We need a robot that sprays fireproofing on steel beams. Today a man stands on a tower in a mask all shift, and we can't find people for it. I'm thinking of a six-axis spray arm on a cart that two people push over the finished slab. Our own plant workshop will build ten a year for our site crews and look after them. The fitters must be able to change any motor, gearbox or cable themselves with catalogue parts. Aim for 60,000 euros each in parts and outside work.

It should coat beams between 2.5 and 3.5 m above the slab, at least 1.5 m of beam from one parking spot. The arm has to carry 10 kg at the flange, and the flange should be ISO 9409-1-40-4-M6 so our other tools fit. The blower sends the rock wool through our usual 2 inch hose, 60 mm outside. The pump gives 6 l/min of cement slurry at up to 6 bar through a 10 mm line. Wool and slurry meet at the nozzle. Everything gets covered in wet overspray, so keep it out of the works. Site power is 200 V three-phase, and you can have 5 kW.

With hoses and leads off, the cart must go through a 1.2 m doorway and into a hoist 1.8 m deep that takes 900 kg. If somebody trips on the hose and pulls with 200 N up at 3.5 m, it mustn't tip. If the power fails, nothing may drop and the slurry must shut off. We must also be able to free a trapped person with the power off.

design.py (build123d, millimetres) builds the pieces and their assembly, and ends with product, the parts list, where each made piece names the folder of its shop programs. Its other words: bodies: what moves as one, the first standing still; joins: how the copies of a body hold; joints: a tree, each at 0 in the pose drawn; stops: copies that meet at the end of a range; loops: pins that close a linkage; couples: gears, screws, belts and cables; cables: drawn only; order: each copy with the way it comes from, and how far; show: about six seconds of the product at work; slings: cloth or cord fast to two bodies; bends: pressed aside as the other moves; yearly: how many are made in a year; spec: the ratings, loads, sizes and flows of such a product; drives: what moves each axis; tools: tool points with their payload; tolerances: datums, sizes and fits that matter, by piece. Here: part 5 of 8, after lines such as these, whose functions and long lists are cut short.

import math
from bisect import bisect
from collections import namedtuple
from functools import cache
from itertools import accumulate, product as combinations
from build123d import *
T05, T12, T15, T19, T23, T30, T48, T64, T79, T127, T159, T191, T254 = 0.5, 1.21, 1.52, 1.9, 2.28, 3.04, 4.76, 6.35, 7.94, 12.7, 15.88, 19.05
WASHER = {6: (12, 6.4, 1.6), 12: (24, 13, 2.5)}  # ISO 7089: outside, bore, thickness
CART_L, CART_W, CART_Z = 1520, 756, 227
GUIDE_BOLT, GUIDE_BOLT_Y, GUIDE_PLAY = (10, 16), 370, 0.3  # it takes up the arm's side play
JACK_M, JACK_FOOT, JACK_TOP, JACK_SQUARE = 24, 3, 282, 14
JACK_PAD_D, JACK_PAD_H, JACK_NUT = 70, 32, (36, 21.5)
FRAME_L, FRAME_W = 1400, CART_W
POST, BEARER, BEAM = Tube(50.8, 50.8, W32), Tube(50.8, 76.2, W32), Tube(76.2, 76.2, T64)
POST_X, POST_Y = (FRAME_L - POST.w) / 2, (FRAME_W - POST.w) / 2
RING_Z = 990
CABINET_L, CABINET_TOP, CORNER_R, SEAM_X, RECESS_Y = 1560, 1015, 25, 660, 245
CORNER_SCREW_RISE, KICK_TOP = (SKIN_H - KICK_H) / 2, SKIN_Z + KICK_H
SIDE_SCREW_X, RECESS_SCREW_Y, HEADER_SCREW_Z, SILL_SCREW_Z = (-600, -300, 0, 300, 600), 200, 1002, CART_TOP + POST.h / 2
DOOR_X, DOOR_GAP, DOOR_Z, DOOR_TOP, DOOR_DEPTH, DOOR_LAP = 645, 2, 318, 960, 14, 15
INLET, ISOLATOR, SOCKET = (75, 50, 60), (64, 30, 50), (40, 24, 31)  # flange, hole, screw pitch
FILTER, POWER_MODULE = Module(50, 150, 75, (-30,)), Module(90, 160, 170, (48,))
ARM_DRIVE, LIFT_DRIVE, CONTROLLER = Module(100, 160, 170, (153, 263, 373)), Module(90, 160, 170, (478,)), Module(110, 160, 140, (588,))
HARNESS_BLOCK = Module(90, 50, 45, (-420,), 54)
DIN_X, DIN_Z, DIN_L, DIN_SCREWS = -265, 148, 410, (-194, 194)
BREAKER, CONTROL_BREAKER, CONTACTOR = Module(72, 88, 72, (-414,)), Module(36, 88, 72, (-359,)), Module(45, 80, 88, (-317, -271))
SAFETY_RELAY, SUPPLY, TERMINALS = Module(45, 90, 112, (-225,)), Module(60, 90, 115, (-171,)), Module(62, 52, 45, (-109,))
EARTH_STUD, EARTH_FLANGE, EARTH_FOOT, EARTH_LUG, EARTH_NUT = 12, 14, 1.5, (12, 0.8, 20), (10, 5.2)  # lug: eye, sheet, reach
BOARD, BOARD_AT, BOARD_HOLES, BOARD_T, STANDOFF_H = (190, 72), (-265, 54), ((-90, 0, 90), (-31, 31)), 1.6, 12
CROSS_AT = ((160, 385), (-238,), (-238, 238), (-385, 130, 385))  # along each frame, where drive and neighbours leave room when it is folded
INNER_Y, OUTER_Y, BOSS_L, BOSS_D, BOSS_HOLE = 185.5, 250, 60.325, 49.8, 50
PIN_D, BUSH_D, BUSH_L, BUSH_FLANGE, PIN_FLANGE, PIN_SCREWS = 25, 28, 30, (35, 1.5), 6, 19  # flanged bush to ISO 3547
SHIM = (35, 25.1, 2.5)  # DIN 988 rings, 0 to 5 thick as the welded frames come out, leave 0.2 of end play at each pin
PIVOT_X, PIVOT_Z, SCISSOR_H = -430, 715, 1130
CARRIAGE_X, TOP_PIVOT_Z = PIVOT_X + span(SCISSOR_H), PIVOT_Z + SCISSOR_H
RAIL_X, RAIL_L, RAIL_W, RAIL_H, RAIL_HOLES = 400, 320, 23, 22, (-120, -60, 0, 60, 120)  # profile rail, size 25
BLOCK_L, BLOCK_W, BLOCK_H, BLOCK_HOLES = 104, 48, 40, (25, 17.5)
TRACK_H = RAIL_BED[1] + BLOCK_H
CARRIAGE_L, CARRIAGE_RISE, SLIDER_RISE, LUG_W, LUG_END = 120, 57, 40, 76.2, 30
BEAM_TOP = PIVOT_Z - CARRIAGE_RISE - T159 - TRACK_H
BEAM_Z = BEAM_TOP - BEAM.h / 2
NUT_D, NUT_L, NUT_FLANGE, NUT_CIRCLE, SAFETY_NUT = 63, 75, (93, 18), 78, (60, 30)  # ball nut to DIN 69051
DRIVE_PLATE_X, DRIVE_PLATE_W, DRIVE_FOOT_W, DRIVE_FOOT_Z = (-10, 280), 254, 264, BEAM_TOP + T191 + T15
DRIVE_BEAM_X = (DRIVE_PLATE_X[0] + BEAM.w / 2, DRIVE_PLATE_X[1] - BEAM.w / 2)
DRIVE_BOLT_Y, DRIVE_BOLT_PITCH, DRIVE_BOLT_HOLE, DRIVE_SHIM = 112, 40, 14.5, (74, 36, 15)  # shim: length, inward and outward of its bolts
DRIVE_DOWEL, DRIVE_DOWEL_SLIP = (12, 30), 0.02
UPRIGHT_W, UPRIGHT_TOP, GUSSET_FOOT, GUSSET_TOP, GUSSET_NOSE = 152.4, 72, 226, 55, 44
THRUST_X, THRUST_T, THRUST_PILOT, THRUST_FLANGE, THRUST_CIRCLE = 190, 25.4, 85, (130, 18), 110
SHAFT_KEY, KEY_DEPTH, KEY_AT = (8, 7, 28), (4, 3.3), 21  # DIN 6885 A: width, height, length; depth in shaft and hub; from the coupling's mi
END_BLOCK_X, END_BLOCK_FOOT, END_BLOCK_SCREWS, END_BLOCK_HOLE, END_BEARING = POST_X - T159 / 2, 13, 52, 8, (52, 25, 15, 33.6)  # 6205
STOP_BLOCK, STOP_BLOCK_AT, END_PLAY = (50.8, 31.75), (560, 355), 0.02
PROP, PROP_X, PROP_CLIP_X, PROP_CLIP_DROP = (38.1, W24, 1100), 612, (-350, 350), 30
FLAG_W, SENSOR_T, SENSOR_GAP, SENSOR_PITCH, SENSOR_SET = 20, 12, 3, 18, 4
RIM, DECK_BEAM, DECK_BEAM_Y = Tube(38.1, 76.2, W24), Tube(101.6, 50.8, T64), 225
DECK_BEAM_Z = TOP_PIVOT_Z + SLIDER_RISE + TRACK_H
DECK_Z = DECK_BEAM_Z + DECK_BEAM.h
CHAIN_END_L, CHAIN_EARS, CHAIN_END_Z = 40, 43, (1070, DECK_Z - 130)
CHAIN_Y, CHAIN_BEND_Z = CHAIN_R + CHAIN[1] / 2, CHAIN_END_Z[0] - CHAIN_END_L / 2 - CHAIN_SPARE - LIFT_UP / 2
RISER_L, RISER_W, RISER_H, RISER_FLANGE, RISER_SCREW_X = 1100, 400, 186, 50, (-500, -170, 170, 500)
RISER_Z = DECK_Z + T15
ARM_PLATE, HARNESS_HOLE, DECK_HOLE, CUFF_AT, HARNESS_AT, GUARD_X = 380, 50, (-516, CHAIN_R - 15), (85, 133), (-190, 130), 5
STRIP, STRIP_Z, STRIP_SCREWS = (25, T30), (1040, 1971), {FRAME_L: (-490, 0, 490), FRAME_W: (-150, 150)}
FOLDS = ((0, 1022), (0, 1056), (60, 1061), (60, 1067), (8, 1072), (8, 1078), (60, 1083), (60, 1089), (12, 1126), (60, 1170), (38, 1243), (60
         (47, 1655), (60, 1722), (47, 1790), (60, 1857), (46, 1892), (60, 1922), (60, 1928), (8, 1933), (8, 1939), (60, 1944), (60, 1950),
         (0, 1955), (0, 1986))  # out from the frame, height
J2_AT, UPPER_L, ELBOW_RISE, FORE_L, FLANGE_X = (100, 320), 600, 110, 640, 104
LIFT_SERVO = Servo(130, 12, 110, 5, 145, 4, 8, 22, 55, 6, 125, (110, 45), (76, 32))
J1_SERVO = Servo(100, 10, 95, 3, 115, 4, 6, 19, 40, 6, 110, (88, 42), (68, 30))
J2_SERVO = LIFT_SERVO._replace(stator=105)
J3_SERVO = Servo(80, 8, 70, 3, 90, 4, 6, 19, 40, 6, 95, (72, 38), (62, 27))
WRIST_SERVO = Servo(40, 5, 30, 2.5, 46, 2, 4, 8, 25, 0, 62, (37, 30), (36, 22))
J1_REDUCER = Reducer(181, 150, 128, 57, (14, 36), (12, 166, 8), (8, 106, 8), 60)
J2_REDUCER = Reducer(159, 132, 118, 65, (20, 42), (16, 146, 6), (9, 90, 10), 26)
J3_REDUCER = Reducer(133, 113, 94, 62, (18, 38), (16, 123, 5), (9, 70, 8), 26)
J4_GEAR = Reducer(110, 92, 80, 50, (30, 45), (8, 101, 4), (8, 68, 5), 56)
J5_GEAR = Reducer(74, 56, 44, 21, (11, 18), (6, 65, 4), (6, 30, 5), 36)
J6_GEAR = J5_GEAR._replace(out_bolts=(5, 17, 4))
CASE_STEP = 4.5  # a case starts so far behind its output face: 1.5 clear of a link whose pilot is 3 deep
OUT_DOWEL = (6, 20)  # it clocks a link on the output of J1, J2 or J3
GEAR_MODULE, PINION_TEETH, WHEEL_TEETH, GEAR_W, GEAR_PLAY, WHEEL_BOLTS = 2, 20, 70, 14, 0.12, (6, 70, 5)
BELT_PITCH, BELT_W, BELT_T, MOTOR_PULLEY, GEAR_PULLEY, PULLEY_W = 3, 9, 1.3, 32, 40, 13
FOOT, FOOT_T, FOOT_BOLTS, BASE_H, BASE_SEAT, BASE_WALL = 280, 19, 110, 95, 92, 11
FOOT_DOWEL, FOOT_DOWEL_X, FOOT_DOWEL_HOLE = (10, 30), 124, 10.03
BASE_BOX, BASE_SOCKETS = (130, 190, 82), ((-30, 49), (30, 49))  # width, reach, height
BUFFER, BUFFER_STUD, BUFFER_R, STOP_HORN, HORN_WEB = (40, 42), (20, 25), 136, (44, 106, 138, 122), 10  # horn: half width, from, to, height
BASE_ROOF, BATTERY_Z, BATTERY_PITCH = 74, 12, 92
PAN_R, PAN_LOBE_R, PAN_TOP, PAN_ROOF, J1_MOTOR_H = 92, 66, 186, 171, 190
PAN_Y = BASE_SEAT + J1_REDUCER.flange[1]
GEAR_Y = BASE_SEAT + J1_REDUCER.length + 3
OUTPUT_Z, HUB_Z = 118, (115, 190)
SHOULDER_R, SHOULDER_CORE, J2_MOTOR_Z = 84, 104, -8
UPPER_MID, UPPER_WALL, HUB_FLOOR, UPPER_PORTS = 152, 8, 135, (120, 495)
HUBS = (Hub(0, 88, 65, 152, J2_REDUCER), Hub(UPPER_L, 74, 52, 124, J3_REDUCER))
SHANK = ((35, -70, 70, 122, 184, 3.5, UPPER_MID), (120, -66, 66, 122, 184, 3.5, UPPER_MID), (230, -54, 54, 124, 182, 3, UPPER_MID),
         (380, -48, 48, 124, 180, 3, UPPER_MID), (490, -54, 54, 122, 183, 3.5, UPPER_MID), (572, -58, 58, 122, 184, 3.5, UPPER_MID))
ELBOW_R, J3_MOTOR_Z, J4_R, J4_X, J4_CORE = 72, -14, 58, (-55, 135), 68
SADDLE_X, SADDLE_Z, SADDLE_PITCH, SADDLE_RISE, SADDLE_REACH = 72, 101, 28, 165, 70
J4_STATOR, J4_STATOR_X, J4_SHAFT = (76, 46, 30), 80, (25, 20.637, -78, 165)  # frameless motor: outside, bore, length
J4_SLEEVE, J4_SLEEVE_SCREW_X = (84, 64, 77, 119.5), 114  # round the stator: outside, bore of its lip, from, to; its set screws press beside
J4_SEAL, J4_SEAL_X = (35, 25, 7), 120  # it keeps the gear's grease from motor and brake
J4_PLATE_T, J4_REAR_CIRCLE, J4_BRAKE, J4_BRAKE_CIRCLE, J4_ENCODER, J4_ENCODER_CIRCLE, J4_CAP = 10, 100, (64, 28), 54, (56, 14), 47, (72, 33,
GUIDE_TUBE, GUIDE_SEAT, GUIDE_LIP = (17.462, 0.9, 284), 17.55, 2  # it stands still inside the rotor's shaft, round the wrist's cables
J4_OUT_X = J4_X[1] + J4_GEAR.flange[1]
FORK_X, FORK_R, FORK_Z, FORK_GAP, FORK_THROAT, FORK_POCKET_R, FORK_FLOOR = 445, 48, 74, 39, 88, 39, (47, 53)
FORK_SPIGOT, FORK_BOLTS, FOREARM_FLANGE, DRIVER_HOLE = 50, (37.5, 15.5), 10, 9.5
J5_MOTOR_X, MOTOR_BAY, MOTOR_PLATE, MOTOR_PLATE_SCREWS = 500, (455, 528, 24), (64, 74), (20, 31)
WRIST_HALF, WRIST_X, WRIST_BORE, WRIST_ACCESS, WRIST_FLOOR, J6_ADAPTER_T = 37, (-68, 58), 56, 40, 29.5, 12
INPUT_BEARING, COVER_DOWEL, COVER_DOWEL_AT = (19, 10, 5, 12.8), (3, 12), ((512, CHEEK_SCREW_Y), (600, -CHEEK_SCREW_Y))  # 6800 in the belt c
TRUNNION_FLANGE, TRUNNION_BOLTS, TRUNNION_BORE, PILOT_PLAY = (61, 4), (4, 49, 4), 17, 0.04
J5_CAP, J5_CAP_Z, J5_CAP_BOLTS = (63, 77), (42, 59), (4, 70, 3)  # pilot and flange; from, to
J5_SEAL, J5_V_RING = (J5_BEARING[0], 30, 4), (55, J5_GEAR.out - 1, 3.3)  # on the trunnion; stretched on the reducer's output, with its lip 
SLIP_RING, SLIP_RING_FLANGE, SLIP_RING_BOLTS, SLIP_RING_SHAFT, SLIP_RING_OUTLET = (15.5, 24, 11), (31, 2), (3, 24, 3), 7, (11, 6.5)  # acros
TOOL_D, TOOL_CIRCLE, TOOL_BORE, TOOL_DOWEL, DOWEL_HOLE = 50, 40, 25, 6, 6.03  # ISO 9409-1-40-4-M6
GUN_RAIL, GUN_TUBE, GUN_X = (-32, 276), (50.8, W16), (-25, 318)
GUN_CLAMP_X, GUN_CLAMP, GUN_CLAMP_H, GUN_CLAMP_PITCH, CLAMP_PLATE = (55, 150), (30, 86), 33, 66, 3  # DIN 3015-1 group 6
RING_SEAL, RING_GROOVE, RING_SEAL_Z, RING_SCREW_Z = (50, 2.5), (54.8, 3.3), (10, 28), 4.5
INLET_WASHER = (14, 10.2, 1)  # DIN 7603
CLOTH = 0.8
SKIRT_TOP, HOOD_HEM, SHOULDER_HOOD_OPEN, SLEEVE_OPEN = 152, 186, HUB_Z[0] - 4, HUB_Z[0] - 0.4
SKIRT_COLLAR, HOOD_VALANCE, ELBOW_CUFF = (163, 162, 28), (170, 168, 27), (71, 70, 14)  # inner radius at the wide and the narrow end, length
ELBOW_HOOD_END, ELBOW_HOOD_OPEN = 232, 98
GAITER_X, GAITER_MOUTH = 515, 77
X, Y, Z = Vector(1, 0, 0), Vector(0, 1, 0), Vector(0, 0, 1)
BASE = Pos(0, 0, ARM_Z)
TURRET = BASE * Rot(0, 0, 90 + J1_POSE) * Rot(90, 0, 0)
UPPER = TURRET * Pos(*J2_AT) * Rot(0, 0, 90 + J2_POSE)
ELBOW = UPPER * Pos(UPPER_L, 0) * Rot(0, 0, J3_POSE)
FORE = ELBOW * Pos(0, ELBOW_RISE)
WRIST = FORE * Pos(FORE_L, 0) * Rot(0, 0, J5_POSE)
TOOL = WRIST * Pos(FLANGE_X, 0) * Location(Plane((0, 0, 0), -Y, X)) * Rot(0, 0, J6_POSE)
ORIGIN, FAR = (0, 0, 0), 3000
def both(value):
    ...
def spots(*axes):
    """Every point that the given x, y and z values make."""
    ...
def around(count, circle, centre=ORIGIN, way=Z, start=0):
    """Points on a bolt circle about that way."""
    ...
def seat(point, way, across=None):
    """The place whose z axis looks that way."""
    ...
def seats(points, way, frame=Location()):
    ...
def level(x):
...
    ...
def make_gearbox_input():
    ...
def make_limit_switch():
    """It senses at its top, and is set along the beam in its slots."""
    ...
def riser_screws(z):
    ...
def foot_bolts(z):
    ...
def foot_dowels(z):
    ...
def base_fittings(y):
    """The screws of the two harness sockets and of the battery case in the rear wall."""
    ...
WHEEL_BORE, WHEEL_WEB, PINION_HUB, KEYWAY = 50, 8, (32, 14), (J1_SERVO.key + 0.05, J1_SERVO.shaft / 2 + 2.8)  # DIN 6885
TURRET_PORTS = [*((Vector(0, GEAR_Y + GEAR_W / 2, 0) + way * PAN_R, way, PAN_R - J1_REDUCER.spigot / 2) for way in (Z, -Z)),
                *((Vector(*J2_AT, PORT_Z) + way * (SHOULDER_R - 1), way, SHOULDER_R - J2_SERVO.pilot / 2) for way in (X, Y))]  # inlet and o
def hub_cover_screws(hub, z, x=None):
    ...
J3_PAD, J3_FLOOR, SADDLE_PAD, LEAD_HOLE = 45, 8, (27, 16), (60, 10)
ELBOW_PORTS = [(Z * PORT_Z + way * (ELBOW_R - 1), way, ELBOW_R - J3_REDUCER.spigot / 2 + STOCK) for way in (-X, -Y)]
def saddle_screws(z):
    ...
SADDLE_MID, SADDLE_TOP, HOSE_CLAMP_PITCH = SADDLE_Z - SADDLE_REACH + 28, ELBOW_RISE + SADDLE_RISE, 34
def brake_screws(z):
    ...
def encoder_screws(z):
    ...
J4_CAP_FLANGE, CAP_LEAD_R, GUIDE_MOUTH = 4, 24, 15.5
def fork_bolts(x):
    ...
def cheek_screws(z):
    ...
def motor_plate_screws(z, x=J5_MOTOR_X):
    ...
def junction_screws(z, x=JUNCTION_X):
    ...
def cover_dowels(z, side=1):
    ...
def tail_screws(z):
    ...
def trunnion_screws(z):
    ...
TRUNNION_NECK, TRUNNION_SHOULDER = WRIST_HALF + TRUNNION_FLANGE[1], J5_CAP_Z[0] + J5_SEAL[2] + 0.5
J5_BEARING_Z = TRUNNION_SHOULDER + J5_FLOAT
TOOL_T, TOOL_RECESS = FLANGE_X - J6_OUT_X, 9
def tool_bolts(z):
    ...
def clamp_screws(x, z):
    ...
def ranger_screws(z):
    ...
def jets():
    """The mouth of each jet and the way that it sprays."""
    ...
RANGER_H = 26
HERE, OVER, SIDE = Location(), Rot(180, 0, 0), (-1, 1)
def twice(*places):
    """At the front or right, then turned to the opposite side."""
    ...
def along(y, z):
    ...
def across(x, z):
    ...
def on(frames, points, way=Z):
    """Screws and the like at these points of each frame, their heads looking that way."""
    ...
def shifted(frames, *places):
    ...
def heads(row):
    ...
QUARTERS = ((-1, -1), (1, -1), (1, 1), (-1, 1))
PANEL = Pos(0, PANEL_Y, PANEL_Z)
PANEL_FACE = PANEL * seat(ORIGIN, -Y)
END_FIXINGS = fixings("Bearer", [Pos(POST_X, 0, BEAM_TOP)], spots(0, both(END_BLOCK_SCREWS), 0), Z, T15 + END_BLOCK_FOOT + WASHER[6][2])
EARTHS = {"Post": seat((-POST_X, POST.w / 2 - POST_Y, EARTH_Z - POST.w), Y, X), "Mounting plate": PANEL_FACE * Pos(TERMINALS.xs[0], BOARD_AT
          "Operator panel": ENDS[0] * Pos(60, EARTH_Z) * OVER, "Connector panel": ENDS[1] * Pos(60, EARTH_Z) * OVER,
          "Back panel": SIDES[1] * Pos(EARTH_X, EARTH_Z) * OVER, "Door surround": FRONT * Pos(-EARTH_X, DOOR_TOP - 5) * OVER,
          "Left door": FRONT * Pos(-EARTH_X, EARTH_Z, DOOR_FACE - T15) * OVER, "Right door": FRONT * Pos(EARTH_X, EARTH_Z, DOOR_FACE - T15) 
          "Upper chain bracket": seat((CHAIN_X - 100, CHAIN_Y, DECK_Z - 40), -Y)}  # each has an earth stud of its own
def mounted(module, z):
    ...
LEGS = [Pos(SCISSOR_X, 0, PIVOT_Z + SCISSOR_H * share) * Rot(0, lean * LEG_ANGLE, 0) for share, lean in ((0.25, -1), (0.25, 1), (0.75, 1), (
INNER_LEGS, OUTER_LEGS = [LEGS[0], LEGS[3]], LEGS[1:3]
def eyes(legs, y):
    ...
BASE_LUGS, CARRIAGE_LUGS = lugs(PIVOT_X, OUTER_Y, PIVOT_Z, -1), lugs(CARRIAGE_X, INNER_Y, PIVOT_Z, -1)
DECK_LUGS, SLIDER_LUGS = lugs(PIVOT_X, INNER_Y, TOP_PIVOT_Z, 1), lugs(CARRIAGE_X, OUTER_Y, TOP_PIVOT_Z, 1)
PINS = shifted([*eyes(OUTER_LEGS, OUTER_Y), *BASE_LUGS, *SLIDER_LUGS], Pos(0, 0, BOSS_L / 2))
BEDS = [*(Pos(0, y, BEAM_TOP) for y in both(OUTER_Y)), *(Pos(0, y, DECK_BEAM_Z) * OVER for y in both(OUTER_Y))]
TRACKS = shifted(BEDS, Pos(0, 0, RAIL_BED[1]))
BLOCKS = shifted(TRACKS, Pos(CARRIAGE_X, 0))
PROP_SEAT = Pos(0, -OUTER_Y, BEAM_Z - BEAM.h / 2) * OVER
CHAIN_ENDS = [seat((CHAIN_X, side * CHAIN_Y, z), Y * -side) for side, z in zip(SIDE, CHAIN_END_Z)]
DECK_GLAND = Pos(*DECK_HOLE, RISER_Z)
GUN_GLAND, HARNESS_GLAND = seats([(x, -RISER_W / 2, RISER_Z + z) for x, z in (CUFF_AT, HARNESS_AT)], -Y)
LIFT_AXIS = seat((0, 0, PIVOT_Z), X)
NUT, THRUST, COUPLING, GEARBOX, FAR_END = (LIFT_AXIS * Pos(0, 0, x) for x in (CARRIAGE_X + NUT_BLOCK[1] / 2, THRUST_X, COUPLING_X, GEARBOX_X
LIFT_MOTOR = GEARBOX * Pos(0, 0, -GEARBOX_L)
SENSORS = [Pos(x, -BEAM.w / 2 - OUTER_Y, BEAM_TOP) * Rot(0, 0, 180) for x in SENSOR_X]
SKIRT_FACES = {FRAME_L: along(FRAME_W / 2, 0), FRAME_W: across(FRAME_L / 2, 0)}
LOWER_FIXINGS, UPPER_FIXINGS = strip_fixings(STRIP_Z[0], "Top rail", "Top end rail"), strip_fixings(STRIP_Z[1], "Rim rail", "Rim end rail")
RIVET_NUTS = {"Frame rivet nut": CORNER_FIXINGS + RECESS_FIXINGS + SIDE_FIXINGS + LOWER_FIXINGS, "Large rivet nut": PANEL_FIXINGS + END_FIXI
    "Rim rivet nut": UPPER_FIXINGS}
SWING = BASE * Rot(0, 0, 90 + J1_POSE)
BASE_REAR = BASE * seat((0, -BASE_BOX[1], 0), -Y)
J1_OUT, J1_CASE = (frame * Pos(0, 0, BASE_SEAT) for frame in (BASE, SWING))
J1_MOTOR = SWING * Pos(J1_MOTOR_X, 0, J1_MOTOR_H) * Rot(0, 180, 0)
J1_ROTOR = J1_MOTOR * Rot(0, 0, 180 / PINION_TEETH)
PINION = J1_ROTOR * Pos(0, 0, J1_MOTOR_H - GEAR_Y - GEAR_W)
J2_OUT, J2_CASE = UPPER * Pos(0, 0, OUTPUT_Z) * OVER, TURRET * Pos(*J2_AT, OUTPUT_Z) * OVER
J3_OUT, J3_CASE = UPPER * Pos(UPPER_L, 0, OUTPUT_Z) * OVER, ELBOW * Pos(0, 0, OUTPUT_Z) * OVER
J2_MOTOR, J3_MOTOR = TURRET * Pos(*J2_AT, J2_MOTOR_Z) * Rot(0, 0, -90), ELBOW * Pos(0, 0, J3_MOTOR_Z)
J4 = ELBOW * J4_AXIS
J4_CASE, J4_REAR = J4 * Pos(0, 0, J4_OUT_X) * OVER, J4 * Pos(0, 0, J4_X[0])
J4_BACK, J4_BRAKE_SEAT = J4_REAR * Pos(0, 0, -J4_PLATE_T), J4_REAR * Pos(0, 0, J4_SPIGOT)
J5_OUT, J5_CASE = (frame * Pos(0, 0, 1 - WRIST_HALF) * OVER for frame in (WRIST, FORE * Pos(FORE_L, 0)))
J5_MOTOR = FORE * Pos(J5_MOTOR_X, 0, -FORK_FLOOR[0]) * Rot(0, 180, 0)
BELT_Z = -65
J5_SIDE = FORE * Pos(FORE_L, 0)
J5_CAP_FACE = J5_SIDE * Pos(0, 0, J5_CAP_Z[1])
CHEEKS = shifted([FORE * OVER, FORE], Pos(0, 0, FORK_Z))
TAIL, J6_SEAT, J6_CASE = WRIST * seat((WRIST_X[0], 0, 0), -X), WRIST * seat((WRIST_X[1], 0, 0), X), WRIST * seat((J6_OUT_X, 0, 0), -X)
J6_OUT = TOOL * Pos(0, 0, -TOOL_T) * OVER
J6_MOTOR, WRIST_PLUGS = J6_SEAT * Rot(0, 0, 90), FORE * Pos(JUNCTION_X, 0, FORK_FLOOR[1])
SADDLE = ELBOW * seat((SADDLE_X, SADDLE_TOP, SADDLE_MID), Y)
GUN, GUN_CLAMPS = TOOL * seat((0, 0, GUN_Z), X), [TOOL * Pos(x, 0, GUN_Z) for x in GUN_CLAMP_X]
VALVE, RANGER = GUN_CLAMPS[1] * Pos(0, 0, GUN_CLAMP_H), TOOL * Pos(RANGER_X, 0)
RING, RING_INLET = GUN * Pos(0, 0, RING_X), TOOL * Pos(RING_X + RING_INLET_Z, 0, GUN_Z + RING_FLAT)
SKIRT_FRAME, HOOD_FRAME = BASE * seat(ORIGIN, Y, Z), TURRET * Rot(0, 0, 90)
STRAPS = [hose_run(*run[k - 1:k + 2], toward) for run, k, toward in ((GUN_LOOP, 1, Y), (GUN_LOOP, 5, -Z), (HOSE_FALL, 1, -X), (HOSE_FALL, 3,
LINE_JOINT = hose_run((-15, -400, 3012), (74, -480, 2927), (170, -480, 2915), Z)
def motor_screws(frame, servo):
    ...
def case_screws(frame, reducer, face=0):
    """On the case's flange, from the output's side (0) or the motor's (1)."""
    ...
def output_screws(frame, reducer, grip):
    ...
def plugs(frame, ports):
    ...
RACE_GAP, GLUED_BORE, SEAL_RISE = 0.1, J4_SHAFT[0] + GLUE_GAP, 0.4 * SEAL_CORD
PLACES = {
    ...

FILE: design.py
    "Breaker": mounted(BREAKER, DIN_Z),
    "Control breaker": mounted(CONTROL_BREAKER, DIN_Z),
    "Contactor": mounted(CONTACTOR, DIN_Z),
    "Safety relay": mounted(SAFETY_RELAY, DIN_Z),
    "Supply": mounted(SUPPLY, DIN_Z),
    "Terminals": mounted(TERMINALS, DIN_Z),
    "Standoff": on(PANEL, board_screws(T23), -Y),
    "Brake board": [PANEL_FACE * Pos(*BOARD_AT, STANDOFF_H - T23)],
    "Board screw": on(PANEL, board_screws(T23 - STANDOFF_H - BOARD_T), -Y),
    "Earth stud": list(EARTHS.values()),
    "Earth lug": shifted(list(EARTHS.values()), Pos(0, 0, EARTH_FOOT)),
    "Earth nut": shifted(list(EARTHS.values()), Pos(0, 0, EARTH_FOOT + EARTH_LUG[1])),
    # lifter
    "Base lug": BASE_LUGS,
    "Drive beam": [Pos(x, 0, BEAM_Z) * Rot(0, 0, 90) for x in DRIVE_BEAM_X],
    "Drive plate": [Pos(0, 0, BEAM_TOP)],

    "Drive shim": [Pos(x, side * DRIVE_BOLT_Y, BEAM_TOP + T191) * Rot(0, 0, 90 + 90 * side) for x in DRIVE_BEAM_X for side in SIDE],
    "Drive foot": [Pos(0, 0, DRIVE_FOOT_Z)],
    "Drive washer": seats(drive_bolts(DRIVE_FOOT_Z + T159), Z),
    "Drive bolt": seats(drive_bolts(DRIVE_FOOT_Z + T159 + WASHER[12][2]), Z),
    "Drive dowel": seats(drive_dowels(DRIVE_FOOT_Z - DRIVE_DOWEL[1] / 2), Z),
    "Thrust upright": [THRUST],
    "Gearbox upright": [GEARBOX],
    "Gusset": seats(spots(0, (-UPRIGHT_W / 2, UPRIGHT_W / 2 + T127), DRIVE_FOOT_Z + T159), -Y),
    "Rail bed": shifted(BEDS, Pos(RAIL_X, 0)),
    "Profile rail": shifted(TRACKS, Pos(RAIL_X, 0)),
    "Rail screw": on(TRACKS, spots(RAIL_SCREW_X, 0, RAIL_SEAT)),
    "Rail block": BLOCKS,
    "Stop block": [Pos(x * STOP_BLOCK_AT[0], y * STOP_BLOCK_AT[1], RING_Z + BEARER.h) for x, y in QUARTERS],
    "Prop socket": [BEDS[0] * Pos(PROP_X, 0)],
    "Prop funnel": [Pos(PROP_X, -OUTER_Y, DECK_BEAM_Z) * OVER],
    "Prop clip": on(PROP_SEAT, spots(PROP_CLIP_X, 0, 0)),
    "Prop clip screw": on(PROP_SEAT, spots(PROP_CLIP_X, 0, PROP_CLIP_FOOT)),
    "Service prop": on(PROP_SEAT, [(0, 0, PROP_CLIP_DROP)], X),
    "Limit switch": SENSORS,
    "Switch screw": on(SENSORS, spots(both(SENSOR_PITCH / 2), SENSOR_T, -SENSOR_DROP), Y),
    "Carriage plate": [Pos(CARRIAGE_X, 0, BEAM_TOP + TRACK_H)],
    "Carriage lug": CARRIAGE_LUGS,
    "Nut block": [NUT],
    "Carriage screw": on(BLOCKS[:2], block_screws(BLOCK_H + T159)),
    "Ball screw": [LIFT_AXIS],
    "Ball nut": [NUT],
    "Ball nut screw": on(NUT, nut_bolts(NUT_FLANGE[1])),
    "Thrust housing": [THRUST],
    "Thrust rings": [THRUST],
    "Thrust screw": on(THRUST, thrust_bolts(-THRUST_FLANGE[1]), -Z),
    "End block": [FAR_END],
    "End shim": [Pos(POST_X, 0, BEAM_TOP)],
    "End block washer": shifted(heads(END_FIXINGS), OVER),
    "End bearing outer": [FAR_END],
    "End bearing inner": [FAR_END],
    "End block screw": heads(END_FIXINGS),
    "Coupling": [COUPLING],
    "Coupling screw": on(COUPLING, coupling_screws(COUPLING_SEAT), Y),
    "Shaft key": shifted(COUPLING, Pos(0, 0, KEY_AT), Pos(0, 0, -KEY_AT)),
    "Gearbox case": [GEARBOX],
    "Gearbox output": [GEARBOX],
    "Gearbox input": [GEARBOX],
    "Gearbox screw": on(GEARBOX, gearbox_bolts(T159), Z),
    "Lift stator": [LIFT_MOTOR],
    "Lift brake": [LIFT_MOTOR],
    "Lift encoder": [LIFT_MOTOR],
    "Lift rotor": [LIFT_MOTOR],
    "Lift motor screw": motor_screws(LIFT_MOTOR, LIFT_SERVO),
    "Scissor leg": [leg * Pos(0, side * y, 0) for leg, y in zip(LEGS, (INNER_Y, OUTER_Y, OUTER_Y, INNER_Y)) for side in SIDE],
    "Inner cross tube": [LEGS[k] * Pos(x, 0) * Rot(0, 0, 90) for k in (0, 3) for x in CROSS_AT[k]],
    "Outer cross tube": [LEGS[k] * Pos(x, 0) * Rot(0, 0, 90) for k in (1, 2) for x in CROSS_AT[k]],
    "Bush boss": eyes(INNER_LEGS, INNER_Y),
    "Pin boss": eyes(OUTER_LEGS, OUTER_Y),
    "Bush": shifted([*eyes(INNER_LEGS, INNER_Y), *CARRIAGE_LUGS, *DECK_LUGS], Pos(0, 0, BOSS_L / 2)),
    "Pivot pin": PINS,
    "Pivot shim": shifted(PINS, Pos(0, 0, -BOSS_L - SHIM[2])),
    "Pin screw": on(PINS, spots(0, both(PIN_SCREWS), PIN_FLANGE)),
    "Slider lug": SLIDER_LUGS,
    "Slider screw": on(BLOCKS[2:], block_screws(BLOCK_H + SLIDER_RISE + LUG_END)),
    # platform, bellows, film
    "Rim rail": along((FRAME_W - RIM.w) / 2, RIM_MID),
    "Rim end rail": across((FRAME_L - RIM.w) / 2, RIM_MID),
    "Rim rivet nut": [fixing.place for fixing in RIVET_NUTS["Rim rivet nut"]],
    "Front deck beam": [Pos(0, -DECK_BEAM_Y, DECK_Z - DECK_BEAM.h / 2)],
    "Rear deck beam": [Pos(0, DECK_BEAM_Y, DECK_Z - DECK_BEAM.h / 2)],
    "Deck lug": DECK_LUGS,
    "Deck": [Pos(0, 0, DECK_Z)],
    "Riser": [Pos(0, 0, RISER_Z)],
    "Riser end": twice(seat((RISER_L / 2, 0, RISER_Z), X)),
    "Arm plate": [Pos(0, 0, RISER_Z + RISER_H)],
    "Harness guard": [Pos(GUARD_X, -RISER_W / 2, RISER_Z + RISER_H - 2 * T30)],
    "Deck gland": [DECK_GLAND],
    "Harness gland": [HARNESS_GLAND],
    "Gun cable gland": [GUN_GLAND],
    "Lower chain bracket": [seat((0, -CHAIN_Y, 0), -Y)],
    "Upper chain bracket": [seat((0, CHAIN_Y + T48, 0), -Y)],
    "Chain end": CHAIN_ENDS,
    "Chain screw": on(CHAIN_ENDS, spots(both(CHAIN_EARS), 0, DEVICE_FLANGE)),
    "Foot dowel": on(BASE, foot_dowels(-FOOT_DOWEL[1] / 2)),
    "Riser screw, thread lock": seats(riser_screws(RISER_Z + T30), Z),
    "Bellows side": shifted(SKIRT_FACES[FRAME_L], Pos(0, 0, FOLDS[0][1])),
    "Bellows end": shifted(SKIRT_FACES[FRAME_W], Pos(0, 0, FOLDS[0][1])),
    "Side strip": [face * Pos(0, -T05, z) for z in STRIP_Z for face in SKIRT_FACES[FRAME_L]],
    "End strip": [face * Pos(0, -T05, z) for z in STRIP_Z for face in SKIRT_FACES[FRAME_W]],
    "Lower strip screw": heads(LOWER_FIXINGS),
    "Upper strip screw": heads(UPPER_FIXINGS),
    "Masking film": [Pos(0, 0, DECK_Z)],
    "Recess curtain": [Pos(-CABINET_L / 2, 0)],
    # arm: base and J1
    "Arm base": [BASE],
    "Foot bolt": on(BASE, foot_bolts(FOOT_T)),
    "Harness socket": [BASE_REAR * Pos(*BASE_SOCKETS[0])],
    "Encoder socket": [BASE_REAR * Pos(*BASE_SOCKETS[1])],
    "Battery case": [BASE_REAR * Pos(0, BATTERY_Z)],
    "Base screw": shifted(BASE, *base_fittings(-BASE_BOX[1] - DEVICE_FLANGE)),
    "Cable tube": [BASE * Pos(0, 0, BASE_ROOF)],
    "J1 buffer": on(SWING, [(-BUFFER_R, 0, PAN_Y)], -Z),
    "Tube seal": [SWING * Pos(0, 0, PAN_ROOF)],
    "J1 carrier": [J1_OUT],
    "J1 case": [J1_CASE],
    "J1 sun sleeve": [J1_CASE],
    "J1 O-ring": [J1_OUT * Pos(0, 0, SEAL_RISE)],
    "J1 output screw": output_screws(J1_OUT, J1_REDUCER, BASE_SEAT - BASE_ROOF),
    "Output dowel": [frame * seat(p - Z * OUT_DOWEL[1] / 2, Z, p) for frame, reducer in ((J1_OUT, J1_REDUCER), (J2_OUT, J2_REDUCER), (J3_OUT, J3_REDUCER))
                     for p in out_dowel(reducer, ORIGIN)],
    "J1 case screw": case_screws(J1_CASE, J1_REDUCER),
    "Centre gear": [SWING * Pos(0, 0, GEAR_Y)],
    "Centre gear screw": on(SWING, bolts(WHEEL_BOLTS, (0, 0, GEAR_Y + WHEEL_WEB))),
    "Pinion": [PINION],
    "Pinion screw": on(PINION, [(0, J1_SERVO.shaft / 2 + 6, -PINION_HUB[1] / 2)], Y),
    "Turret": [TURRET],
    "Grease plug, thread seal": plugs(TURRET, TURRET_PORTS) + plugs(ELBOW, ELBOW_PORTS),
    "J1 stator": [J1_MOTOR],
    "J1 brake": [J1_MOTOR],
    "J1 encoder": [J1_MOTOR],
    "J1 rotor": [J1_ROTOR],
    "J1 motor screw": motor_screws(J1_MOTOR, J1_SERVO),
    # J2
    "J2 carrier": [J2_OUT],
    "J2 case": [J2_CASE],
    "J2 input gear": [J2_MOTOR * Pos(0, 0, OUTPUT_Z - J2_MOTOR_Z) * OVER],
    "J2 O-ring": [J2_OUT * Pos(0, 0, SEAL_RISE)],
    "J2 output screw": output_screws(J2_OUT, J2_REDUCER, HUB_FLOOR - OUTPUT_Z),
    "J2 case screw": case_screws(J2_CASE, J2_REDUCER),
    "J2 stator": [J2_MOTOR],
    "J2 brake": [J2_MOTOR],
    "J2 encoder": [J2_MOTOR],
    "J2 rotor": [J2_MOTOR],
    "J2 motor screw": motor_screws(J2_MOTOR, J2_SERVO),
    "Upper arm": [UPPER],
    "Port liner": on(UPPER, spots(UPPER_PORTS, 0, SHANK[1][3] - 1)),
    "Shoulder cover": [UPPER * Pos(0, 0, HUB_Z[1])],
    "Elbow cover": [UPPER * Pos(UPPER_L, 0, HUB_Z[1])],
    "Hub cover screw": [p for hub in HUBS for p in on(UPPER, hub_cover_screws(hub, HUB_Z[1] + T48))],
    # J3
    "J3 carrier": [J3_OUT],
    "J3 case": [J3_CASE],
    "J3 input gear": [J3_MOTOR * Pos(0, 0, OUTPUT_Z - J3_MOTOR_Z) * OVER],
    "J3 O-ring": [J3_OUT * Pos(0, 0, SEAL_RISE)],
    "J3 output screw": output_screws(J3_OUT, J3_REDUCER, HUB_FLOOR - OUTPUT_Z),
    "J3 case screw": case_screws(J3_CASE, J3_REDUCER),
    "J3 stator": [J3_MOTOR],
    "J3 brake": [J3_MOTOR],
    "J3 encoder": [J3_MOTOR],
    "J3 rotor": [J3_MOTOR],
    "J3 motor screw": motor_screws(J3_MOTOR, J3_SERVO),
    "Elbow housing": [ELBOW],
    "Hose saddle": [ELBOW],
    "Saddle screw, thread lock": on(ELBOW, saddle_screws(SADDLE_Z + T64)),
    "Hose clamp": [SADDLE],
    "Hose clamp screw": on(SADDLE, spots(both(HOSE_CLAMP_PITCH / 2), 0, DEVICE_FLANGE)),
    # J4
    "J4 stator": [J4 * Pos(0, 0, J4_STATOR_X)],
    "J4 sleeve": [J4 * Pos(0, 0, J4_SLEEVE[2])],
    "J4 sleeve screw": [J4 * seat(way * ((J4_SLEEVE[0] - PILOT_PLAY) / 2 + 16) + Z * J4_SLEEVE_SCREW_X, way) for way in (X, -Y)],
    "J4 rotor": [J4 * Pos(0, 0, J4_STATOR_X)],
    "J4 shaft": [J4 * Pos(0, 0, J4_SHAFT[2])],
    "J4 seal plate": [J4 * Pos(0, 0, J4_SEAL_X)],
    "J4 seal": [J4 * Pos(0, 0, J4_SEAL_X + 1.5)],
    "J4 bearing plate": [J4_REAR],
    "J4 bearing outer": [J4_BACK],
    "J4 bearing inner": [J4_BACK],
    "J4 brake": [J4_BRAKE_SEAT],
    "J4 brake disc": [J4_BRAKE_SEAT * Pos(0, 0, J4_BRAKE[1] - 12)],
    "J4 brake screw": on(J4_BRAKE_SEAT, brake_screws(J4_BRAKE[1])),
    "J4 encoder": [J4_BACK],
    "J4 code ring": [J4_BACK * Pos(0, 0, -10)],
    "J4 encoder screw": on(J4_BACK, encoder_screws(-J4_ENCODER[1]), -Z),
    "J4 cap": [J4_BACK * OVER],
    "Guide tube": [J4_BACK * Pos(0, 0, GUIDE_LIP - J4_CAP[1])],
    "Guide bush": [J4 * Pos(0, 0, J4_OUT_X)],
    "Lead liner": [ELBOW * seat((LEAD_HOLE[0], ELBOW_RISE + J4_R, 0), -Y), J4_BACK * Pos(0, -CAP_LEAD_R, -J4_CAP[1])],
    "J4 cap screw": on(J4_BACK, around(4, J4_REAR_CIRCLE, (0, 0, -J4_CAP_FLANGE), Z, 45), -Z),
    "J4 circular spline": [J4_CASE],
    "J4 flexspline": [J4_CASE],
    "J4 wave generator": [J4_CASE],
    "J4 case screw": case_screws(J4_CASE, J4_GEAR),
    "J4 output screw": output_screws(J4_CASE, J4_GEAR, FOREARM_FLANGE),
    # forearm and J5
    "Forearm": [J4],
    "Wrist fork": [FORE],
    "Fork screw": on(FORE, fork_bolts(FORK_X - FOREARM_FLANGE), -X),
    "Cheek cover": CHEEKS[1:],
    "Cheek screw": on(CHEEKS[1], cheek_screws(T30)),
    "Belt cover": CHEEKS[:1],
    "Belt cover screw": on(CHEEKS[0], cheek_screws(T79)),
    "Cover dowel": on(CHEEKS[0], cover_dowels(-COVER_DOWEL[1] / 2)),
    "Input bearing outer": [CHEEKS[0] * Pos(FORE_L, 0)],
    "Input bearing inner": [CHEEKS[0] * Pos(FORE_L, 0)],
    "Wrist junction": [WRIST_PLUGS],
    "Junction screw": on(WRIST_PLUGS, junction_screws(3, 0)),
    "Motor plate": [J5_MOTOR],
    "Motor plate screw, thread lock": on(J5_MOTOR, motor_plate_screws(T48, 0)),
    "Wrist stator": [J5_MOTOR, J6_MOTOR],
    "Wrist brake": [J5_MOTOR, J6_MOTOR],
    "Wrist encoder": [J5_MOTOR, J6_MOTOR],
    "Wrist rotor": [J5_MOTOR, J6_MOTOR],
    "J5 motor screw": motor_screws(J5_MOTOR, WRIST_SERVO),
    "Motor pulley": [FORE * Pos(J5_MOTOR_X, 0, BELT_Z - PULLEY_W / 2)],
    "Gear pulley": [FORE * Pos(FORE_L, 0, BELT_Z - PULLEY_W / 2)],
    "Belt": [FORE * Pos(0, 0, BELT_Z)],
    "J5 circular spline": [J5_CASE],
    "J5 flexspline": [J5_OUT],
    "J5 wave generator": [J5_CASE],
    "J5 case screw": case_screws(J5_CASE, J5_GEAR, 1),
    "J5 output screw": output_screws(J5_OUT, J5_GEAR, WRIST_HALF - 1 - WRIST_FLOOR),
    "J5 bearing outer": [J5_SIDE * Pos(0, 0, J5_BEARING_Z)],
    "J5 bearing inner": [WRIST * Pos(0, 0, J5_BEARING_Z)],
    "J5 cap": [J5_SIDE],
    "J5 cap screw": on(J5_CAP_FACE, bolts(J5_CAP_BOLTS, ORIGIN, Z, 45)),
    "J5 seal": [J5_SIDE * Pos(0, 0, J5_CAP_Z[0])],
    "J5 V-ring": [J5_OUT * Pos(0, 0, CASE_STEP - J5_V_RING[2])],
    "Slip ring case": [J5_CAP_FACE],
    "Slip ring rotor": [WRIST * Pos(0, 0, J5_CAP_Z[1])],
    "Slip ring screw": on(J5_CAP_FACE, bolts(SLIP_RING_BOLTS, (0, 0, SLIP_RING_FLANGE[1]))),
    # wrist and J6
    "Wrist body": [WRIST],
    "Trunnion": [WRIST],
    "Trunnion screw, thread lock": on(WRIST, trunnion_screws(TRUNNION_NECK)),
    "Tail cover": [TAIL],
    "Trunnion liner": [WRIST * Pos(0, 0, WRIST_FLOOR)],
    "Tail screw": on(TAIL, tail_screws(T30)),
    "J6 adapter": [J6_SEAT],
    "J6 motor screw": motor_screws(J6_MOTOR, WRIST_SERVO),
    "J6 circular spline": [J6_CASE],
    "J6 flexspline": [J6_OUT],
    "J6 wave generator": [J6_CASE],
    "J6 case screw": case_screws(J6_CASE, J6_GEAR),
    "Tool flange": [TOOL],
    "J6 output screw": output_screws(J6_OUT, J6_GEAR, TOOL_T - TOOL_RECESS),
    # gun
    "Tool dowel": [TOOL * Pos(TOOL_CIRCLE / 2, 0, -10)],
    "Gun rail": [TOOL],
    "Tool screw": on(TOOL, tool_bolts(T64)),
    "Tube clamp": shifted(GUN_CLAMPS, OVER, HERE),
    "Clamp plate": [*shifted(GUN_CLAMPS, Pos(0, 0, -GUN_CLAMP_H - CLAMP_PLATE)), GUN_CLAMPS[0] * Pos(0, 0, GUN_CLAMP_H)],
    "Clamp screw": on(GUN_CLAMPS, clamp_screws(0, GUN_CLAMP_H + CLAMP_PLATE)),
    "Wool tube": [GUN],
    "Spray ring": [RING],
    "Ring seal": on(RING, spots(0, 0, RING_SEAL_Z)),
    "Ring screw": [RING * seat(way * (GUN_TUBE[0] / 2 + 16) + Z * RING_SCREW_Z, way) for way in (X, -X)],
    "Jet tip, thread seal": [RING * seat(at, way) for at, way in jets()],
    "Hose end": [GUN * Pos(0, 0, GUN_X[0])],
    "Hose clip": [GUN],
    "Hose strap": STRAPS,
    "Line coupling": [LINE_JOINT],
    "Hose elbow": [RING_INLET * Pos(0, 0, INLET_WASHER[2])],
    "Inlet washer": [RING_INLET],
    "Valve body": [VALVE],
    "Valve plug": [VALVE],
    "Rangefinder": [RANGER],
    "Rangefinder screw": on(TOOL, ranger_screws(-RANGER_H), -Z),
    # jacket
    "Skirt front": [SKIRT_FRAME],
    "Skirt back": [SKIRT_FRAME],
    "Skirt yoke": [SKIRT_FRAME * Location(level(SKIRT_TOP))],
    "Skirt collar": [BASE * Pos(0, 0, SKIRT_TOP + CLOTH)],
    "Shoulder hood left": [HOOD_FRAME],
    "Shoulder hood right": [HOOD_FRAME],
    "Shoulder hood side": [HOOD_FRAME * Pos(0, 0, SHOULDER_HOOD_OPEN)],
    "Hood yoke": [HOOD_FRAME * Location(level(HOOD_HEM - CLOTH))],
    "Hood valance": [SWING * Pos(0, 0, HOOD_HEM - CLOTH - HOOD_VALANCE[2])],
    "Upper sleeve left": [UPPER],
    "Upper sleeve right": [UPPER],
    "Sleeve shoulder side": [UPPER * Pos(0, 0, SLEEVE_OPEN - CLOTH)],
    "Sleeve elbow side": [UPPER * Pos(0, 0, SLEEVE_OPEN - CLOTH)],
    "Elbow hood left": [ELBOW],
    "Elbow hood right": [ELBOW],
    "Elbow hood side": [ELBOW * Pos(0, 0, ELBOW_HOOD_OPEN)],
    "Elbow cuff": [ELBOW * Pos(0, 0, ELBOW_HOOD_OPEN + CLOTH)],
    "Forearm sleeve": [FORE, FORE * OVER],
    "Forearm cuff": [J4 * Pos(0, 0, ELBOW_HOOD_END)],
    "Wrist gaiter left": [FORE],
    "Wrist gaiter right": [FORE],
    "Gaiter yoke": [FORE * Location(Plane.XZ.offset(-GAITER_MOUTH - CLOTH))],
    "Wrist boot": [J6_SEAT * Pos(0, 0, 1)],
    "Harness cuff": [GUN_GLAND],
}

if __name__ == "__main__":
    assembly = Compound(children=[
        *[place * make_cart_rail(CART_L) for place in PLACES["Cart rail"]],  # Cart rail
        *[place * make_cart_rail(CART_W) for place in PLACES["Cart end rail"]],  # Cart end rail
        *[place * make_cross_rail() for place in PLACES["Cross rail"]],  # Cross rail
        *[place * make_castor_pad() for place in PLACES["Castor pad"]],  # Castor pad
        *[place * make_pointer() for place in PLACES["Pointer"]],  # Pointer
        *[place * make_button_screw(4, 12) for place in PLACES["Pointer screw"]],  # Pointer screw
        *[place * make_floor_sheet() for place in PLACES["Floor sheet"]],  # Floor sheet
        *[place * make_outrigger_sleeve() for place in PLACES["Outrigger sleeve"]],  # Outrigger sleeve
        *[place * make_sleeve_cap() for place in PLACES["Sleeve cap"]],  # Sleeve cap
        *[place * make_stop_bar() for place in PLACES["Stop bar"]],  # Stop bar
        *[place * make_hex_bolt(*GUIDE_BOLT, 16, 6.4) for place in PLACES["Guide bolt"]],  # Guide bolt
        *[place * make_nut(10, 16, 8.4) for place in PLACES["Guide nut"]],  # Guide nut
        *[place * make_outrigger_arm() for place in PLACES["Outrigger arm"]],  # Outrigger arm
        *[place * make_outrigger_head() for place in PLACES["Outrigger head"]],  # Outrigger head
        *[place * make_jack_plate() for place in PLACES["Jack plate"]],  # Jack plate
        *[place * make_jack_screw() for place in PLACES["Jack screw"]],  # Jack screw
        *[place * make_jack_pad() for place in PLACES["Jack pad"]],  # Jack pad
        *[place * make_nut(JACK_M, *JACK_NUT) for place in PLACES["Jack lock nut"]],  # Jack lock nut
        *[place * make_ring_pin() for place in PLACES["Ring pin"]],  # Ring pin
        *[place * make_swivel_plate() for place in PLACES["Swivel plate"]],  # Swivel plate
        *[place * make_swivel_fork() for place in PLACES["Swivel fork"]],  # Swivel fork
        *[place * make_wheel_centre() for place in PLACES["Swivel wheel"]],  # Swivel wheel
        *[place * make_tyre() for place in PLACES["Swivel tyre"]],  # Swivel tyre
        *[place * make_rigid_fork() for place in PLACES["Fixed fork"]],  # Fixed fork
        *[place * make_wheel_centre() for place in PLACES["Fixed wheel"]],  # Fixed wheel
        *[place * make_tyre() for place in PLACES["Fixed tyre"]],  # Fixed tyre
        *[place * make_hex_bolt(12, 20, 18, 7.5) for place in PLACES["Castor bolt"]],  # Castor bolt
        *[place * make_post() for place in PLACES["Post"]],  # Post
        *[place * make_top_rail(FRAME_L) for place in PLACES["Top rail"]],  # Top rail
        *[place * make_top_rail(FRAME_W) for place in PLACES["Top end rail"]],  # Top end rail
        *[place * make_sill(FRAME_L) for place in PLACES["Sill"]],  # Sill
        *[place * make_sill(FRAME_W) for place in PLACES["End sill"]],  # End sill
        *[place * make_bearer() for place in PLACES["Bearer"]],  # Bearer
        *[place * make_lift_beam() for place in PLACES["Lift beam"]],  # Lift beam
        *[place * make_door_jamb() for place in PLACES["Door jamb"]],  # Door jamb
        *[place * make_rivet_nut(5) for place in PLACES["Frame rivet nut"]],  # Frame rivet nut
        *[place * make_rivet_nut(6) for place in PLACES["Large rivet nut"]],  # Large rivet nut
        *[place * make_corner_skin() for place in PLACES["Corner skin"]],  # Corner skin
        *[place * make_end_top() for place in PLACES["End top"]],  # End top
        *[place * make_recess_panel(1) for place in PLACES["Operator panel"]],  # Operator panel
        *[place * make_recess_panel(-1) for place in PLACES["Connector panel"]],  # Connector panel
        *[place * make_push_bar() for place in PLACES["Push bar"]],  # Push bar
        *[place * make_door_surround() for place in PLACES["Door surround"]],  # Door surround
        *[place * make_door_post() for place in PLACES["Door post"]],  # Door post
        *[place * make_back_panel() for place in PLACES["Back panel"]],  # Back panel
        *[place * make_breather() for place in PLACES["Breather"]],  # Breather
        *[place * make_button_screw(4, 10) for place in PLACES["Breather screw"]],  # Breather screw
        *[place * make_clinch_nut(4, 7.9) for place in PLACES["Breather nut"]],  # Breather nut

        *[place * make_door(-1) for place in PLACES["Left door"]],  # Left door
        *[place * make_door(1) for place in PLACES["Right door"]],  # Right door
        *[place * make_door_seal() for place in PLACES["Door seal"]],  # Door seal
        *[place * make_corner_kick_plate() for place in PLACES["Corner kick plate"]],  # Corner kick plate
        *[place * make_kick_plate(RECESS_Y - 3, KICK_TOP, both(RECESS_SCREW_Y)) for place in PLACES["Recess kick plate"]],  # Recess kick plate
        *[place * make_recess_header() for place in PLACES["Recess header"]],  # Recess header
        *[place * make_kick_plate(SEAM_X - 2, DOOR_Z - 2, SIDE_SCREW_X) for place in PLACES["Front kick plate"]],  # Front kick plate
        *[place * make_kick_plate(SEAM_X - 2, KICK_TOP, SIDE_SCREW_X) for place in PLACES["Back kick plate"]],  # Back kick plate
        *[place * make_door_kick_plate() for place in PLACES["Door kick plate"]],  # Door kick plate
        *[place * make_button_screw(5, 16) for place in PLACES["Corner screw"]],  # Corner screw
        *[place * make_button_screw(5, 8) for place in PLACES["End screw"]],  # End screw
        *[place * make_clinch_nut(5, 8.7) for place in PLACES["End nut"]],  # End nut
        *[place * make_button_screw(5, 16) for place in PLACES["Recess screw"]],  # Recess screw
        *[place * make_button_screw(5, 16) for place in PLACES["Side screw"]],  # Side screw
        *[place * make_hinge_pin_half() for place in PLACES["Hinge pin half"]],  # Hinge pin half
        *[place * make_hinge_socket_half() for place in PLACES["Hinge socket half"]],  # Hinge socket half
        *[place * make_handle_plate() for place in PLACES["Handle plate"]],  # Handle plate
        *[place * make_handle_lever() for place in PLACES["Handle lever"]],  # Handle lever
        *[place * make_latch_cam() for place in PLACES["Latch cam"]],  # Latch cam
        *[place * make_ring(*WASHER[6]) for place in PLACES["Cam washer"]],  # Cam washer
        *[place * make_button_screw(6, 10) for place in PLACES["Cam screw, thread lock"]],  # Cam screw, thread lock
        *[place * make_button_screw(5, 8) for place in PLACES["Handle screw"]],  # Handle screw
        *[place * make_clinch_nut(5, 8.7) for place in PLACES["Door nut"]],  # Door nut
        *[place * make_button_screw(5, 8) for place in PLACES["Door screw, thread lock"]],  # Door screw, thread lock
        *[place * make_socket(INLET, 95, 4) for place in PLACES["Mains inlet"]],  # Mains inlet
        *[place * make_isolator() for place in PLACES["Isolator"]],  # Isolator
        *[place * make_socket(SOCKET, 70, 2) for place in PLACES["Signal socket"]],  # Signal socket
        *[place * make_stop_button() for place in PLACES["Stop button"]],  # Stop button
        *[place * make_ring(29, 22, 5) for place in PLACES["Button nut"]],  # Button nut
        *[place * make_filter_fan() for place in PLACES["Filter fan"]],  # Filter fan
        *[place * make_touch_panel() for place in PLACES["Touch panel"]],  # Touch panel
        *[place * make_button_screw(4, 10) for place in PLACES["Device screw"]],  # Device screw
        *[place * make_clinch_nut(4, 7.9) for place in PLACES["Device nut"]],  # Device nut
        *[place * make_mounting_plate() for place in PLACES["Mounting plate"]],  # Mounting plate
        *[place * make_cap_screw(6, 16) for place in PLACES["Mounting screw, thread lock"]],  # Mounting screw, thread lock
        *[place * make_switchboard_roof() for place in PLACES["Switchboard roof"]],  # Switchboard roof
        *[place * make_button_screw(5, 10) for place in PLACES["Roof screw"]],  # Roof screw
        *[place * make_clinch_nut(4, 7.9) for place in PLACES["Plate nut"]],  # Plate nut
        *[place * make_module(FILTER) for place in PLACES["Mains filter"]],  # Mains filter
        *[place * make_module(POWER_MODULE) for place in PLACES["Power module"]],  # Power module
        *[place * make_module(ARM_DRIVE) for place in PLACES["Arm drive"]],  # Arm drive
        *[place * make_module(LIFT_DRIVE) for place in PLACES["Lift drive"]],  # Lift drive
        *[place * make_module(CONTROLLER) for place in PLACES["Controller"]],  # Controller
        *[place * make_module(HARNESS_BLOCK) for place in PLACES["Harness block"]],  # Harness block
        *[place * make_cap_screw(4, 8) for place in PLACES["Module screw"]],  # Module screw
        *[place * make_din_rail() for place in PLACES["DIN rail"]],  # DIN rail
        *[place * make_button_screw(4, 6) for place in PLACES["DIN rail screw"]],  # DIN rail screw
        *[place * make_rail_unit(BREAKER) for place in PLACES["Breaker"]],  # Breaker
        *[place * make_rail_unit(CONTROL_BREAKER) for place in PLACES["Control breaker"]],  # Control breaker
        *[place * make_rail_unit(CONTACTOR) for place in PLACES["Contactor"]],  # Contactor
        *[place * make_rail_unit(SAFETY_RELAY) for place in PLACES["Safety relay"]],  # Safety relay
        *[place * make_rail_unit(SUPPLY) for place in PLACES["Supply"]],  # Supply
        *[place * make_rail_unit(TERMINALS) for place in PLACES["Terminals"]],  # Terminals
        *[place * make_ring(STANDOFF_HOLE, 3, STANDOFF_H) for place in PLACES["Standoff"]],  # Standoff
        *[place * make_brake_board() for place in PLACES["Brake board"]],  # Brake board
        *[place * make_cap_screw(3, 8) for place in PLACES["Board screw"]],  # Board screw
        *[place * make_earth_stud() for place in PLACES["Earth stud"]],  # Earth stud
        *[place * make_earth_lug() for place in PLACES["Earth lug"]],  # Earth lug
        *[place * make_nut(6, *EARTH_NUT) for place in PLACES["Earth nut"]],  # Earth nut
        *[place * make_lug(PIVOT_Z - BEAM_TOP, False) for place in PLACES["Base lug"]],  # Base lug
        *[place * make_drive_beam() for place in PLACES["Drive beam"]],  # Drive beam
        *[place * make_drive_plate() for place in PLACES["Drive plate"]],  # Drive plate
        *[place * make_drive_shim() for place in PLACES["Drive shim"]],  # Drive shim
        *[place * make_drive_foot() for place in PLACES["Drive foot"]],  # Drive foot
        *[place * make_ring(*WASHER[12]) for place in PLACES["Drive washer"]],  # Drive washer
        *[place * make_hex_bolt(12, 35, 18, 7.5) for place in PLACES["Drive bolt"]],  # Drive bolt
        *[place * make_dowel(*DRIVE_DOWEL) for place in PLACES["Drive dowel"]],  # Drive dowel
        *[place * make_thrust_upright() for place in PLACES["Thrust upright"]],  # Thrust upright
        *[place * make_gearbox_upright() for place in PLACES["Gearbox upright"]],  # Gearbox upright
        *[place * make_gusset() for place in PLACES["Gusset"]],  # Gusset
        *[place * make_rail_bed() for place in PLACES["Rail bed"]],  # Rail bed
        *[place * make_profile_rail() for place in PLACES["Profile rail"]],  # Profile rail
        *[place * make_cap_screw(6, 35) for place in PLACES["Rail screw"]],  # Rail screw
        *[place * make_rail_block() for place in PLACES["Rail block"]],  # Rail block
        *[place * make_stop_block() for place in PLACES["Stop block"]],  # Stop block
        *[place * make_prop_socket() for place in PLACES["Prop socket"]],  # Prop socket
        *[place * make_prop_funnel() for place in PLACES["Prop funnel"]],  # Prop funnel
        *[place * make_prop_clip() for place in PLACES["Prop clip"]],  # Prop clip
        *[place * make_cap_screw(6, 12) for place in PLACES["Prop clip screw"]],  # Prop clip screw
        *[place * make_service_prop() for place in PLACES["Service prop"]],  # Service prop
        *[place * make_limit_switch() for place in PLACES["Limit switch"]],  # Limit switch
        *[place * make_cap_screw(4, 20) for place in PLACES["Switch screw"]],  # Switch screw
        *[place * make_carriage_plate() for place in PLACES["Carriage plate"]],  # Carriage plate
        *[place * make_lug(CARRIAGE_RISE, True) for place in PLACES["Carriage lug"]],  # Carriage lug
        *[place * make_nut_block() for place in PLACES["Nut block"]],  # Nut block
        *[place * make_cap_screw(6, 25) for place in PLACES["Carriage screw"]],  # Carriage screw
        *[place * make_ball_screw() for place in PLACES["Ball screw"]],  # Ball screw
        *[place * make_ball_nut() for place in PLACES["Ball nut"]],  # Ball nut
        *[place * make_cap_screw(8, 35) for place in PLACES["Ball nut screw"]],  # Ball nut screw
        *[place * make_thrust_housing() for place in PLACES["Thrust housing"]],  # Thrust housing
        *[place * make_thrust_rings() for place in PLACES["Thrust rings"]],  # Thrust rings
        *[place * make_cap_screw(10, 40) for place in PLACES["Thrust screw"]],  # Thrust screw
        *[place * make_end_block() for place in PLACES["End block"]],  # End block
        *[place * make_end_shim() for place in PLACES["End shim"]],  # End shim
        *[place * make_ring(*WASHER[6]) for place in PLACES["End block washer"]],  # End block washer
        *[place * make_ring(END_BEARING[0], END_BEARING[3] + RACE_GAP, END_BEARING[2]) for place in PLACES["End bearing outer"]],  # End bearing outer
        *[place * make_ring(END_BEARING[3], *END_BEARING[1:3]) for place in PLACES["End bearing inner"]],  # End bearing inner
        *[place * make_cap_screw(6, 30) for place in PLACES["End block screw"]],  # End block screw
        *[place * make_coupling() for place in PLACES["Coupling"]],  # Coupling
        *[place * make_cap_screw(8, 25) for place in PLACES["Coupling screw"]],  # Coupling screw
        *[place * make_shaft_key() for place in PLACES["Shaft key"]],  # Shaft key
        *[place * make_gearbox_case() for place in PLACES["Gearbox case"]],  # Gearbox case
        *[place * make_gearbox_output() for place in PLACES["Gearbox output"]],  # Gearbox output
        *[place * make_gearbox_input() for place in PLACES["Gearbox input"]],  # Gearbox input
        *[place * make_cap_screw(10, 30) for place in PLACES["Gearbox screw"]],  # Gearbox screw
        *[place * make_servo_stator(LIFT_SERVO) for place in PLACES["Lift stator"]],  # Lift stator
        *[place * make_servo_brake(LIFT_SERVO) for place in PLACES["Lift brake"]],  # Lift brake
        *[place * make_servo_encoder(LIFT_SERVO) for place in PLACES["Lift encoder"]],  # Lift encoder
        *[place * make_servo_rotor(LIFT_SERVO) for place in PLACES["Lift rotor"]],  # Lift rotor
        *[place * make_cap_screw(8, 25) for place in PLACES["Lift motor screw"]],  # Lift motor screw
        *[place * make_scissor_leg() for place in PLACES["Scissor leg"]],  # Scissor leg
        *[place * make_cross_tube(INNER_Y) for place in PLACES["Inner cross tube"]],  # Inner cross tube
        *[place * make_cross_tube(OUTER_Y) for place in PLACES["Outer cross tube"]],  # Outer cross tube
        *[place * make_boss(True) for place in PLACES["Bush boss"]],  # Bush boss
        *[place * make_boss(False) for place in PLACES["Pin boss"]],  # Pin boss
        *[place * make_bush() for place in PLACES["Bush"]],  # Bush
        *[place * make_pivot_pin() for place in PLACES["Pivot pin"]],  # Pivot pin
        *[place * make_ring(*SHIM) for place in PLACES["Pivot shim"]],  # Pivot shim
        *[place * make_cap_screw(5, 16) for place in PLACES["Pin screw"]],  # Pin screw
        *[place * make_lug(SLIDER_RISE, False) for place in PLACES["Slider lug"]],  # Slider lug
        *[place * make_cap_screw(6, 80) for place in PLACES["Slider screw"]],  # Slider screw
